**Kick-off: 96-well deep-well plate for magnetic rod instruments**

Labs that extract DNA and RNA on magnetic rod instruments use several plates a run and throw them away. We need our own single-use plate: 1,000,000 a year, at a low price. We mould laboratory plastics. Our tools open in one straight line without slides, and we have no valve-gated hot runners.

**It must fit**
- ANSI/SLAS: footprint 127.76 x 85.48 mm ±0.25; unbroken flange 2.41 ±0.38 mm high, at least 1.27 mm wide; 96 wells at 9 mm pitch, A1 14.38 mm from the left and 11.24 mm from the back edge.
- Instrument: overall height 44.0 to 44.4 mm. The nest has four pegs, 4 mm wide and 3 mm high, that reach in through both long sides, 55 mm either side of centre.
- Comb: 96 sleeves, 5.5 mm across with pointed tips. Their stop height is programmable.
- Heating block: 110 x 74 mm, rising from below to 12 mm above the standing face, with round 8.4 mm pockets at 9 mm pitch. It runs at up to 100 °C.

**It must do**
- Work with 50 µL to 1 mL a well, without overflowing when the sleeves are down. Brim volume at least 2 mL.
- Seal each well separately under film: land at least 0.7 mm wide, flat within 0.2 mm. A heat sealer presses with 250 N.
- Stack securely, open or under 0.1 mm film, with no well touching the film below.
- Take a 60 N gripper pinch on the long sides, and a spin-down at 800 g with 1 mL a well.
- Show at a glance which corner is A1.
- Withstand storage at -80 °C, one empty autoclaving at 121 °C, salt buffers, ethanol, isopropanol and a bleach wipe.
- Weigh no more than 105 g, because every gram becomes lab waste.

# The design

## What the instrument fixes

The outside, the well grid and the height are given. That leaves the shape of the wells, how they are carried, and how plates stack.

- **Volume.** A sleeve pushed to the floor of a 41.6 mm well displaces up to 41.6 × 23.8 mm² = 1.0 mL. With 1 mL of liquid, the well must hold 2.0 mL.
- **Spin-down.** Plate and liquid weigh 93 + 96 = 189 g. At 800 g that is 0.189 × 9.81 × 800 = 1,480 N, about six times the sealer's load, so it governs the standing walls.
- **Rate.** A million a year is one plate every 31.5 s, day and night.

## A well that is square above and round below

The comb wants volume and a way past the sleeve. The heater wants round bottoms.

| Option | Result at the brief's limits | Verdict |
|---|---|---|
| Round all the way, 8.3 mm mouth | About 1.9 mL | Misses 2 mL |
| Square all the way | A sharp-cornered square in an 8.4 mm pocket is 5.9 mm outside and 4.7 mm inside with 0.6 mm walls | The 5.5 mm sleeve won't enter |
| Square above, round below | 2.26 mL; 6.8 mm bore at the bottom | Chosen |

The mouth is 8.2 mm square, which leaves 0.8 mm of shared wall as sealing land. I leave its edge sharp, since a lead-in would eat into that land. Liquid passes the sleeve through the square's corners.

A funnel joins the two shapes with no ledge to hold beads. The tubes are 8.0 mm outside at the heel and 8.13 mm at the heater's top, so they have 0.13 mm a side in the pockets there. They stay separate up to 14.1 mm above the base, above the block. Tube, funnel and floor are all 0.6 mm thick, to pass heat quickly.

The floor is a cone. 50 µL stands about 2.7 mm deep at its centre, against 1.4 mm on a flat floor of the same bore.

## Carrying the wells and leaving room for the heater

A separate frame would need a second tool and a joint that holds the well positions. One piece avoids both. A deck ties the well block to a tall skirt, 1.4 mm thick and open below. The skirt gives the gripper its faces and takes load down to the flange.

Twenty ribs join skirt and wells, six on each long side and four on each end. They sit on every second wall line, so they push against a wall between wells and not the face of one. Low down they are cut back, leaving 0.7 mm a side beside the 74 mm heating block at its top. Above it they arch into the underside of the wells with a 2 mm radius.

The skirt's corner is cut off by 6 mm at A1. The flange corner below it stays whole, because it locates the plate. Four notches, 5.4 mm wide at the base and 4 mm high, clear the nest's pegs. They open downward and need no slides.

## Stacking on the deck, not on the film

A plain foot standing on the deck below would let the plates slide: the rib feet stand 76.6 mm apart across the plate and the well block is 73 mm wide, which leaves 1.8 mm a side. I sink a recess 0.9 mm into the underside instead. Its ledge rests on the deck below, and the foot overlaps that deck with 0.37 mm of play a side.

The sealing rim stands 0.5 mm above the deck, so that a sealer presses only there. The well tips must hang clear of the film below. A 0.2 mm gap would leave 0.1 mm over a 0.1 mm film, which a bow within the 0.2 mm flatness allowance can use up. Film and a bow in both plates take 0.1 + 2 × 0.2 = 0.5 mm, so I make the gap 0.6 mm, at a cost of about 0.015 mL a well.

This sets the height of the well tips: 0.9 + 0.5 + 0.6 mm gap = 2.0 mm above the base. With a 0.6 mm floor, the well is 44.2 − 2.0 − 0.6 = 41.6 mm deep.

## Material and moulding

The plate has about 103 cm³ of plastic. In polystyrene it would weigh 108 g and soften in the autoclave. In polycarbonate it would weigh 123 g. Polypropylene gives 93 g and resists the buffers and alcohols. It stays uncoloured, so no pigment meets the sample.

| Piece | Material | Process | What it asks of the shape |
|---|---|---|---|
| Plate, 1 off | Medical PP | Injection moulding, then drilling off four sprues | 0.5° draft on tall faces, parting at the base, thin and even walls |

Printing or milling 96 deep wells can't keep pace with one plate every 31.5 s. A moulding cycle is estimated at 25 to 30 s, so a single-cavity tool would have almost no spare time. I would plan a second.

The mould half above forms the bores and the outside; the half below forms the underside. Shared walls grow from 0.8 mm at the rim to 1.3 mm at their underside, and ribs from 0.6 mm at the foot to 1.3 mm under the deck. Both follow from the draft. The steel between the tubes is 0.85 to 1.0 mm thick.

Gates on the rim would spoil the seal, and gates on the well tips would leave stubs in the heater's pockets. Four gates therefore feed from below into wall crossings, each amid a quarter of the wells. The farthest well centre is 26 mm away in plan. Without valve gates, each leaves a sprue. It is drilled off in a 2 mm dimple, 0.6 mm deep, so no stub stands proud.

There are no bought parts and no assembly. The order is: mould, drill off the sprues, blow clean, cool on a flat support, leak-test, stack and bag.

## Strength at the foot

The foot starts under the skirt's outer face, 0.7 mm from the middle of the wall, so the skirt bends as well as being squeezed. At 800 g it carries 1,480 N over about 380 mm, or 3.9 N/mm.

- Reaction at the foot's inner edge: 3.9/1.4 + 6 × 3.9 × 0.7/1.4² = 11 MPa.
- Reaction at the foot's middle, 1.64 mm out: 22 MPa.

PP yields at about 30 MPa. The edges of the middle ribs' arches are the worst spots, at an estimated 28 MPa, very locally. At 1000 g they would reach 28 × 1000/800 = 35 MPa and pass yield, though only locally and in compression. So I would rate it for 800 g at most, and only after a test. The 1000 g in the model's load data stays open until the arches get thicker ribs or a larger radius and are worked out again: this plate is for spin-downs and not for hard pelleting.

## Check against the brief

| Target | Verdict |
|---|---|
| Footprint, flange size, well positions | Met as drawn: 127.76 x 85.48 mm; flange 2.41 mm high and 1.84 mm wide at its narrower sides; A1 at 14.38 and 11.24 mm. Shrinkage to be gauged |
| Unbroken flange | Missed: the pegs need four notches. The corners stay whole. Pegs 3 mm high can't pass a 2.41 mm flange without breaking it, so one of the two demands has to give |
| Height 44.0 to 44.4 mm | Met: 44.2 mm |
| Nest pegs | Met as drawn: 0.3 mm a side at the peg's top; the plate's play in the nest is to be checked |
| Sleeves | Met as drawn: 0.65 mm a side in the narrowest tube; the stop must be set for a floor 2.6 mm above the base |
| 50 µL to 1 mL, brim 2 mL | Met for 1 mL and the brim: 2.26 mL, with 2.0 mL needed when the sleeves are down. Mixing and bead pick-up in 50 µL, 2.7 mm deep, are to be tested with the comb |
| Heating block | Clears as drawn, cold. At 100 °C the outermost tubes can spread by some 0.4 mm against 0.13 mm of play; whether they flex enough or must be slimmer is to be worked out first. Then the fit of all 96 tubes and 100 °C are to be tested |
| Sealing land 0.7 mm | Met: 0.8 mm, 0.9 mm at the outside |
| Flat within 0.2 mm | To be tested; wall crossings of 2.3 mm cool more slowly than 0.6 mm tubes |
| Sealer, 250 N | Met for strength: 0.16 MPa on the rim, under 4 MPa at the foot and about 5 MPa at the arches, against 30 MPa. The heat seal itself is to be tested |
| Stacking | Met as drawn, for plates flat within 0.2 mm: 0.6 − 0.1 − 2 × 0.2 = 0.1 mm stays clear over 0.1 mm film with a bow in both plates. Plates under a thick plug mat are not located |
| 60 N pinch | To be tested; estimated 23 MPa and 0.4 mm a side between ribs |
| 800 g spin-down | To be tested; little margin at the arches |
| A1 at a glance | Met: cut corner |
| -80 °C, autoclave, liquids | To be tested; cold PP is brittle, so frozen plates must not be dropped |
| 105 g | Met: 93 g |
| Straight-pull tool, no valve gates | Met, at the price of a drilling step |
| Low price | Not costed; material, machine time, drilling and both tools must be priced before release |

The model that follows can't be released for tooling until we have your answer: do you accept a flange with four notches? The pegs are part of the labs' instruments, and a plate without notches would not sit down over them.

design.py (build123d, millimetres) builds the pieces and their assembly, and ends with product, the parts list, where each made piece names the folder of its shop programs. Its other words: order: each copy with the way it comes from, and how far; carries: the load of its use; yearly: how many are made in a year; spec: the ratings, loads, sizes and flows of such a product.

FILE: design.py
"""96 deep-well plate, 2.2 mL a well (2.3 to the brim), for magnetic rod instruments: one moulding in natural PP."""
from functools import cache
from math import cos, radians, tan

from build123d import *


LENGTH, WIDTH, CORNER_R = 127.76, 85.48, 2  # footprint, ANSI/SLAS 1
FLANGE_H = 2.41  # short flange, ANSI/SLAS 3
COLUMNS, ROWS, PITCH = 12, 8, 9  # ANSI/SLAS 4: centred, so A1 is 14.38 and 11.24 from the edges
HEIGHT = 44.2
DRAFT, EDGE_R = 0.5, 0.3

SKIRT_L, SKIRT_W, SKIRT_R = 124, 81.8, 1.2  # at the base
KEY = 6  # cut corner at A1
RIM_H = 0.5  # the sealing rim stands proud of the deck
DECK_Z = HEIGHT - RIM_H
WALL, ROOM_R = 1.4, 0.8  # skirt and deck, and their inside corners
LEDGE_Z = 0.9  # stacking recess: its ledge and the rib feet stand on the deck below, with 0.4 of play a side
FILM_GAP = 0.6  # in a stack the well tips hang this far over the rim below, clear of a 0.1 film and a bow of 0.2 in both plates
TIP_Z = LEDGE_Z + RIM_H + FILM_GAP
NOTCH_X, NOTCH_W, NOTCH_H, NOTCH_R, NOTCH_DRAFT = 55, 5.4, 4, 0.6, 7

MOUTH, MOUTH_R = 8.2, 0.6  # square-edged, as all 0.8 of a shared wall is sealing land; corner radius
MARGIN, GRID_R = 0.5, 1  # the well block, beyond the outer pitch lines
GRID_L, GRID_W = COLUMNS * PITCH + 2 * MARGIN, ROWS * PITCH + 2 * MARGIN
TUBE_D, TUBE_WALL = 8, 0.6  # round lower well, for the heating block; one wall for floor, tube and funnel
DEPTH = HEIGHT - TIP_Z - TUBE_WALL
CONE_ANGLE, TIP_R, HEEL_R = 33, 0.8, 0.6  # V floor
FUNNEL_Z, FUNNEL_ANGLE = 13.2, 23  # the round bore opens into the square one
WEB_Z = 16  # underside of the shared walls
DIMPLE_D, DIMPLE_H = 2, 0.6  # gate marks, sunk into four wall crossings from below

RIB_PITCH = 2 * PITCH
RIB_T, RIB_FOOT, RIB_KNEE = 0.6, 1.2, 2  # thickness at the foot; width there and under the wells, which leaves 75 clear
KNEE_R = 2  # the rib arches over into the underside of the wells

SLOPE = tan(radians(DRAFT))
WELLS = GridLocations(PITCH, PITCH, COLUMNS, ROWS).locations
GATES = GridLocations(COLUMNS * PITCH / 2, ROWS * PITCH / 2, 2, 2).locations  # each amid a quarter of the wells


def hanging_prism(length, width, radius):
    """A rounded prism of that size at the rim, which narrows toward the base."""
    with BuildPart() as prism:
        Box(length, width, HEIGHT, align=(Align.CENTER, Align.CENTER, Align.MIN))
        draft(prism.faces().filter_by(Axis.Z, reverse=True), Plane.XY.offset(HEIGHT), -DRAFT)
        fillet(prism.edges().group_by(Axis.Z)[1], radius)
    return prism.part


def turned_form(wall, top_z):
    """V floor, tube and funnel of a well: its inside, or its outside one wall further out."""
    r = TUBE_D / 2 - TUBE_WALL + wall
    apex_z = HEIGHT - DEPTH + TIP_R - (TIP_R + wall) / cos(radians(CONE_ANGLE))
    heel_z = apex_z + r * tan(radians(CONE_ANGLE))
    neck_z = FUNNEL_Z - wall * tan(radians(FUNNEL_ANGLE / 2))
    neck_r = r + (neck_z - heel_z) * SLOPE
    top_r = neck_r + (top_z - neck_z) * tan(radians(FUNNEL_ANGLE))
    with BuildPart() as form:
        with BuildSketch(Plane.XZ) as section:
            Polygon((0, apex_z), (r, heel_z), (neck_r, neck_z), (top_r, top_z), (0, top_z), align=None)
            mirror(about=Plane.YZ)
            fillet(section.vertices().group_by(Axis.Y)[1], HEEL_R + wall)
            fillet(section.vertices().group_by(Axis.Y)[0], TIP_R + wall)
            split(bisect_by=Plane.YZ)
        revolve(axis=Axis.Z)
    return form.part


@cache
def well_bore():
    """The inside of one well: square above, round below."""
    with BuildPart() as bore:
        add(hanging_prism(MOUTH, MOUTH, MOUTH_R))
        add(turned_form(0, HEIGHT), mode=Mode.INTERSECT)
    return bore.part


def well_block():
    """The outside of the wells: one block, with a separate tube under each well."""
    tube = turned_form(TUBE_WALL, WEB_Z)
    with BuildPart() as block:
        with BuildSketch(Plane.XY.offset(WEB_Z)):
            Rectangle(LENGTH, WIDTH)
        extrude(amount=DECK_Z - WALL / 2 - WEB_Z)
        with Locations(WELLS):
            add(tube)
        add(hanging_prism(GRID_L, GRID_W, GRID_R), mode=Mode.INTERSECT)
    return block.part


def skirt_outline(inset, radius):
    """The skirt's plan at the base, with the corner at A1 cut off."""
    with BuildSketch() as plan:
        Rectangle(SKIRT_L, SKIRT_W)
        chamfer(plan.vertices().group_by(Axis.X)[0].sort_by(Axis.Y)[-1], KEY)
        offset(amount=-inset, kind=Kind.INTERSECTION)
        fillet(plan.vertices(), radius)
    return plan.sketch


@cache
def hollow():
    """All that is open from below: the stacking recess, the inside of the skirt, and the four notches."""
    with BuildPart() as room:
        with BuildSketch():  # the foot begins right under the skirt's outer face
            RectangleRounded(SKIRT_L, SKIRT_W, ROOM_R)
        extrude(amount=LEDGE_Z, taper=DRAFT)
        fillet(room.edges().group_by(Axis.Z)[-1], EDGE_R)
        extrude(skirt_outline(WALL, ROOM_R), DECK_Z - WALL, taper=DRAFT)
        fillet(room.edges().group_by(Axis.Z)[-1], EDGE_R)
        with BuildSketch(Plane.XZ) as notches:
            with Locations((-NOTCH_X, 0), (NOTCH_X, 0)):
                Trapezoid(NOTCH_W, NOTCH_H, 90 - NOTCH_DRAFT, align=(Align.CENTER, Align.MIN))
            fillet(notches.vertices().group_by(Axis.Y)[-1], NOTCH_R)
        extrude(amount=WIDTH, both=True)
    return room.part


def rib(skirt, grid):
    """A web along x from the skirt to the wells, cut back below them for the heating block."""
    inside, outer, inner = skirt / 2 - WALL, (skirt - WALL) / 2, grid / 2 - KNEE_R
    top_z = DECK_Z - WALL / 2
    with BuildPart() as web:
        with BuildSketch(Plane.XZ) as side:
            Polygon((inside - RIB_FOOT, LEDGE_Z), (outer, LEDGE_Z), (outer, top_z), (inner, top_z),
                    (inner, WEB_Z), (inside - RIB_KNEE, WEB_Z), align=None)
            fillet(side.vertices().group_by(Axis.Y)[1].sort_by(Axis.X)[-1], KNEE_R)
        extrude(amount=RIB_T / 2, both=True)
        draft(web.faces().filter_by(Axis.Y), Plane.XY.offset(LEDGE_Z), -DRAFT)
    return web.part


@cache
def plate_body():
    """The plate with its wells still solid."""
    with BuildPart() as body:
        with BuildSketch():
            RectangleRounded(LENGTH, WIDTH, CORNER_R)
        extrude(amount=FLANGE_H, taper=DRAFT)
        extrude(skirt_outline(0, SKIRT_R), DECK_Z, taper=DRAFT)
        with BuildSketch(Plane.XY.offset(DECK_Z)):
            RectangleRounded(GRID_L, GRID_W, GRID_R)
        extrude(amount=RIM_H, taper=DRAFT)
        flange_top, deck = body.faces().filter_by(Axis.Z).sort_by(Axis.Z)[1:3]
        fillet(flange_top.edges() + deck.edges(), EDGE_R)
        add(hollow(), mode=Mode.SUBTRACT)
        end_rib, side_rib = rib(SKIRT_L, GRID_L), rib(SKIRT_W, GRID_W)
        with GridLocations(0, RIB_PITCH, 1, ROWS // 2):
            add([end_rib, end_rib.rotate(Axis.Z, 180)])
        with GridLocations(RIB_PITCH, 0, COLUMNS // 2, 1):
            add([side_rib.rotate(Axis.Z, 90), side_rib.rotate(Axis.Z, -90)])
        add(well_block())
    return body.part


def make_plate():
    with BuildPart() as plate:
        add(plate_body())
        with Locations(WELLS):
            add(well_bore(), mode=Mode.SUBTRACT)
        with Locations((0, 0, WEB_Z)), Locations(GATES):
            Cone(DIMPLE_D / 2, 0, DIMPLE_H, align=(Align.CENTER, Align.CENTER, Align.MIN), mode=Mode.SUBTRACT)
    return plate.part


if __name__ == "__main__":
    assembly = Compound(children=[
        Location((0, 0, 0)) * make_plate(),  # Plate-1
    ])

GRAMS = 93
WEIGHT = GRAMS * 9.81e-3  # newtons; the acts take the plate empty
FILLED_WEIGHT = (GRAMS + COLUMNS * ROWS) * 9.81e-3  # with 1 mL a well
RCF = 1000  # a spin-down on a flat carrier
GRIP_AT = [0, -SKIRT_W / 2 + HEIGHT / 2 * SLOPE, HEIGHT / 2]
RIM_CORNER = [-COLUMNS * PITCH / 2, -ROWS * PITCH / 2, HEIGHT]
A1_MOUTH = [-(COLUMNS - 1) * PITCH / 2, (ROWS - 1) * PITCH / 2, HEIGHT]

product = {
    "name": "96 deep-well plate for magnetic rod systems",
    "yearly": 1000000,
    "pieces": {"Plate": {"folder": "plate", "material": "PP medical", "finish": "frosted clear plastic"}},  # uncoloured PP, milky and translucent
    "order": [{"put": ["Plate-1"]}],
    "carries": [{"on": ["Plate-1"], "newtons": 300},  # a heat sealer's platen on the rim
                {"on": ["Plate-1"], "newtons": round(RCF * FILLED_WEIGHT)}],  # a minute in a plate centrifuge
    "spec": {
        "size": [LENGTH, WIDTH, HEIGHT],
        "grams": GRAMS,
        "mates": [["Plate-1", "SBS plate"], ["Plate-1", "wells 96"], ["Plate-1", "pitch 9"]],  # four notches break the standard's unbroken flange
        "wetted": ["Plate-1"],
        "meets": ["water", "ethanol", "isopropanol", "bleach", "autoclave"],
        "range_c": [-80, 121],  # the top is for one autoclaving, empty, not for lasting heat
        "rcf": RCF,
        "loads": [{"on": "Plate-1", "newtons": 70, "way": [0, 1, 0], "at": GRIP_AT}],  # a full pinch, between two ribs
        "acts": [
            {"act": "lift", "mate": "bench", "from": 0, "to": 50, "grip": "Plate-1", "at": GRIP_AT,
             "by": ["weight"], "curve": [[0, 0], [0.5, WEIGHT], [50, WEIGHT]], "source": "worked"},
            {"act": "pipette down to the well floor", "mate": "tip 1000", "from": 0, "to": DEPTH, "hold": "Plate-1", "at": A1_MOUTH,
             "by": ["the floor stops the tip"], "curve": [[0, 0], [DEPTH - 0.2, 0], [DEPTH, 1]], "source": "estimated"},
            {"act": "press film on the rim", "mate": "sealing film", "from": 0, "to": GRID_L, "hold": "Plate-1", "at": RIM_CORNER,
             "by": ["adhesive", "drag of the paddle"], "curve": [[0, 0], [2, 5], [GRID_L - 2, 5], [GRID_L, 0]], "source": "estimated"},  # the drag only; the hand also presses 10 to 20 N
            {"act": "plate grip", "mate": "gripper", "from": 0, "to": 0.2, "grip": "Plate-1", "at": GRIP_AT,
             "by": ["stiffness of skirt and ribs"], "curve": [[0, 0], [0.2, 15]], "source": "worked"},
            {"act": "seal peel", "mate": "sealing film", "from": 0, "to": GRID_L, "hold": "Plate-1", "at": RIM_CORNER,
             "by": ["adhesive"], "curve": [[0, 0], [3, 15], [10, 10], [GRID_L - 5, 10], [GRID_L, 0]], "source": "estimated"},
            {"act": "plate in nest", "mate": "SBS nest", "from": 0, "to": 5, "grip": "Plate-1", "at": GRIP_AT,
             "by": ["weight"], "curve": [[0, -WEIGHT], [4.8, -WEIGHT], [5, 0]], "source": "worked"},
            {"act": "lift out of the nest", "mate": "SBS nest", "from": 0, "to": 50, "grip": "Plate-1", "at": GRIP_AT,
             "by": ["weight"], "curve": [[0, 0], [0.5, WEIGHT], [50, WEIGHT]], "source": "worked"},
        ],
    },
}
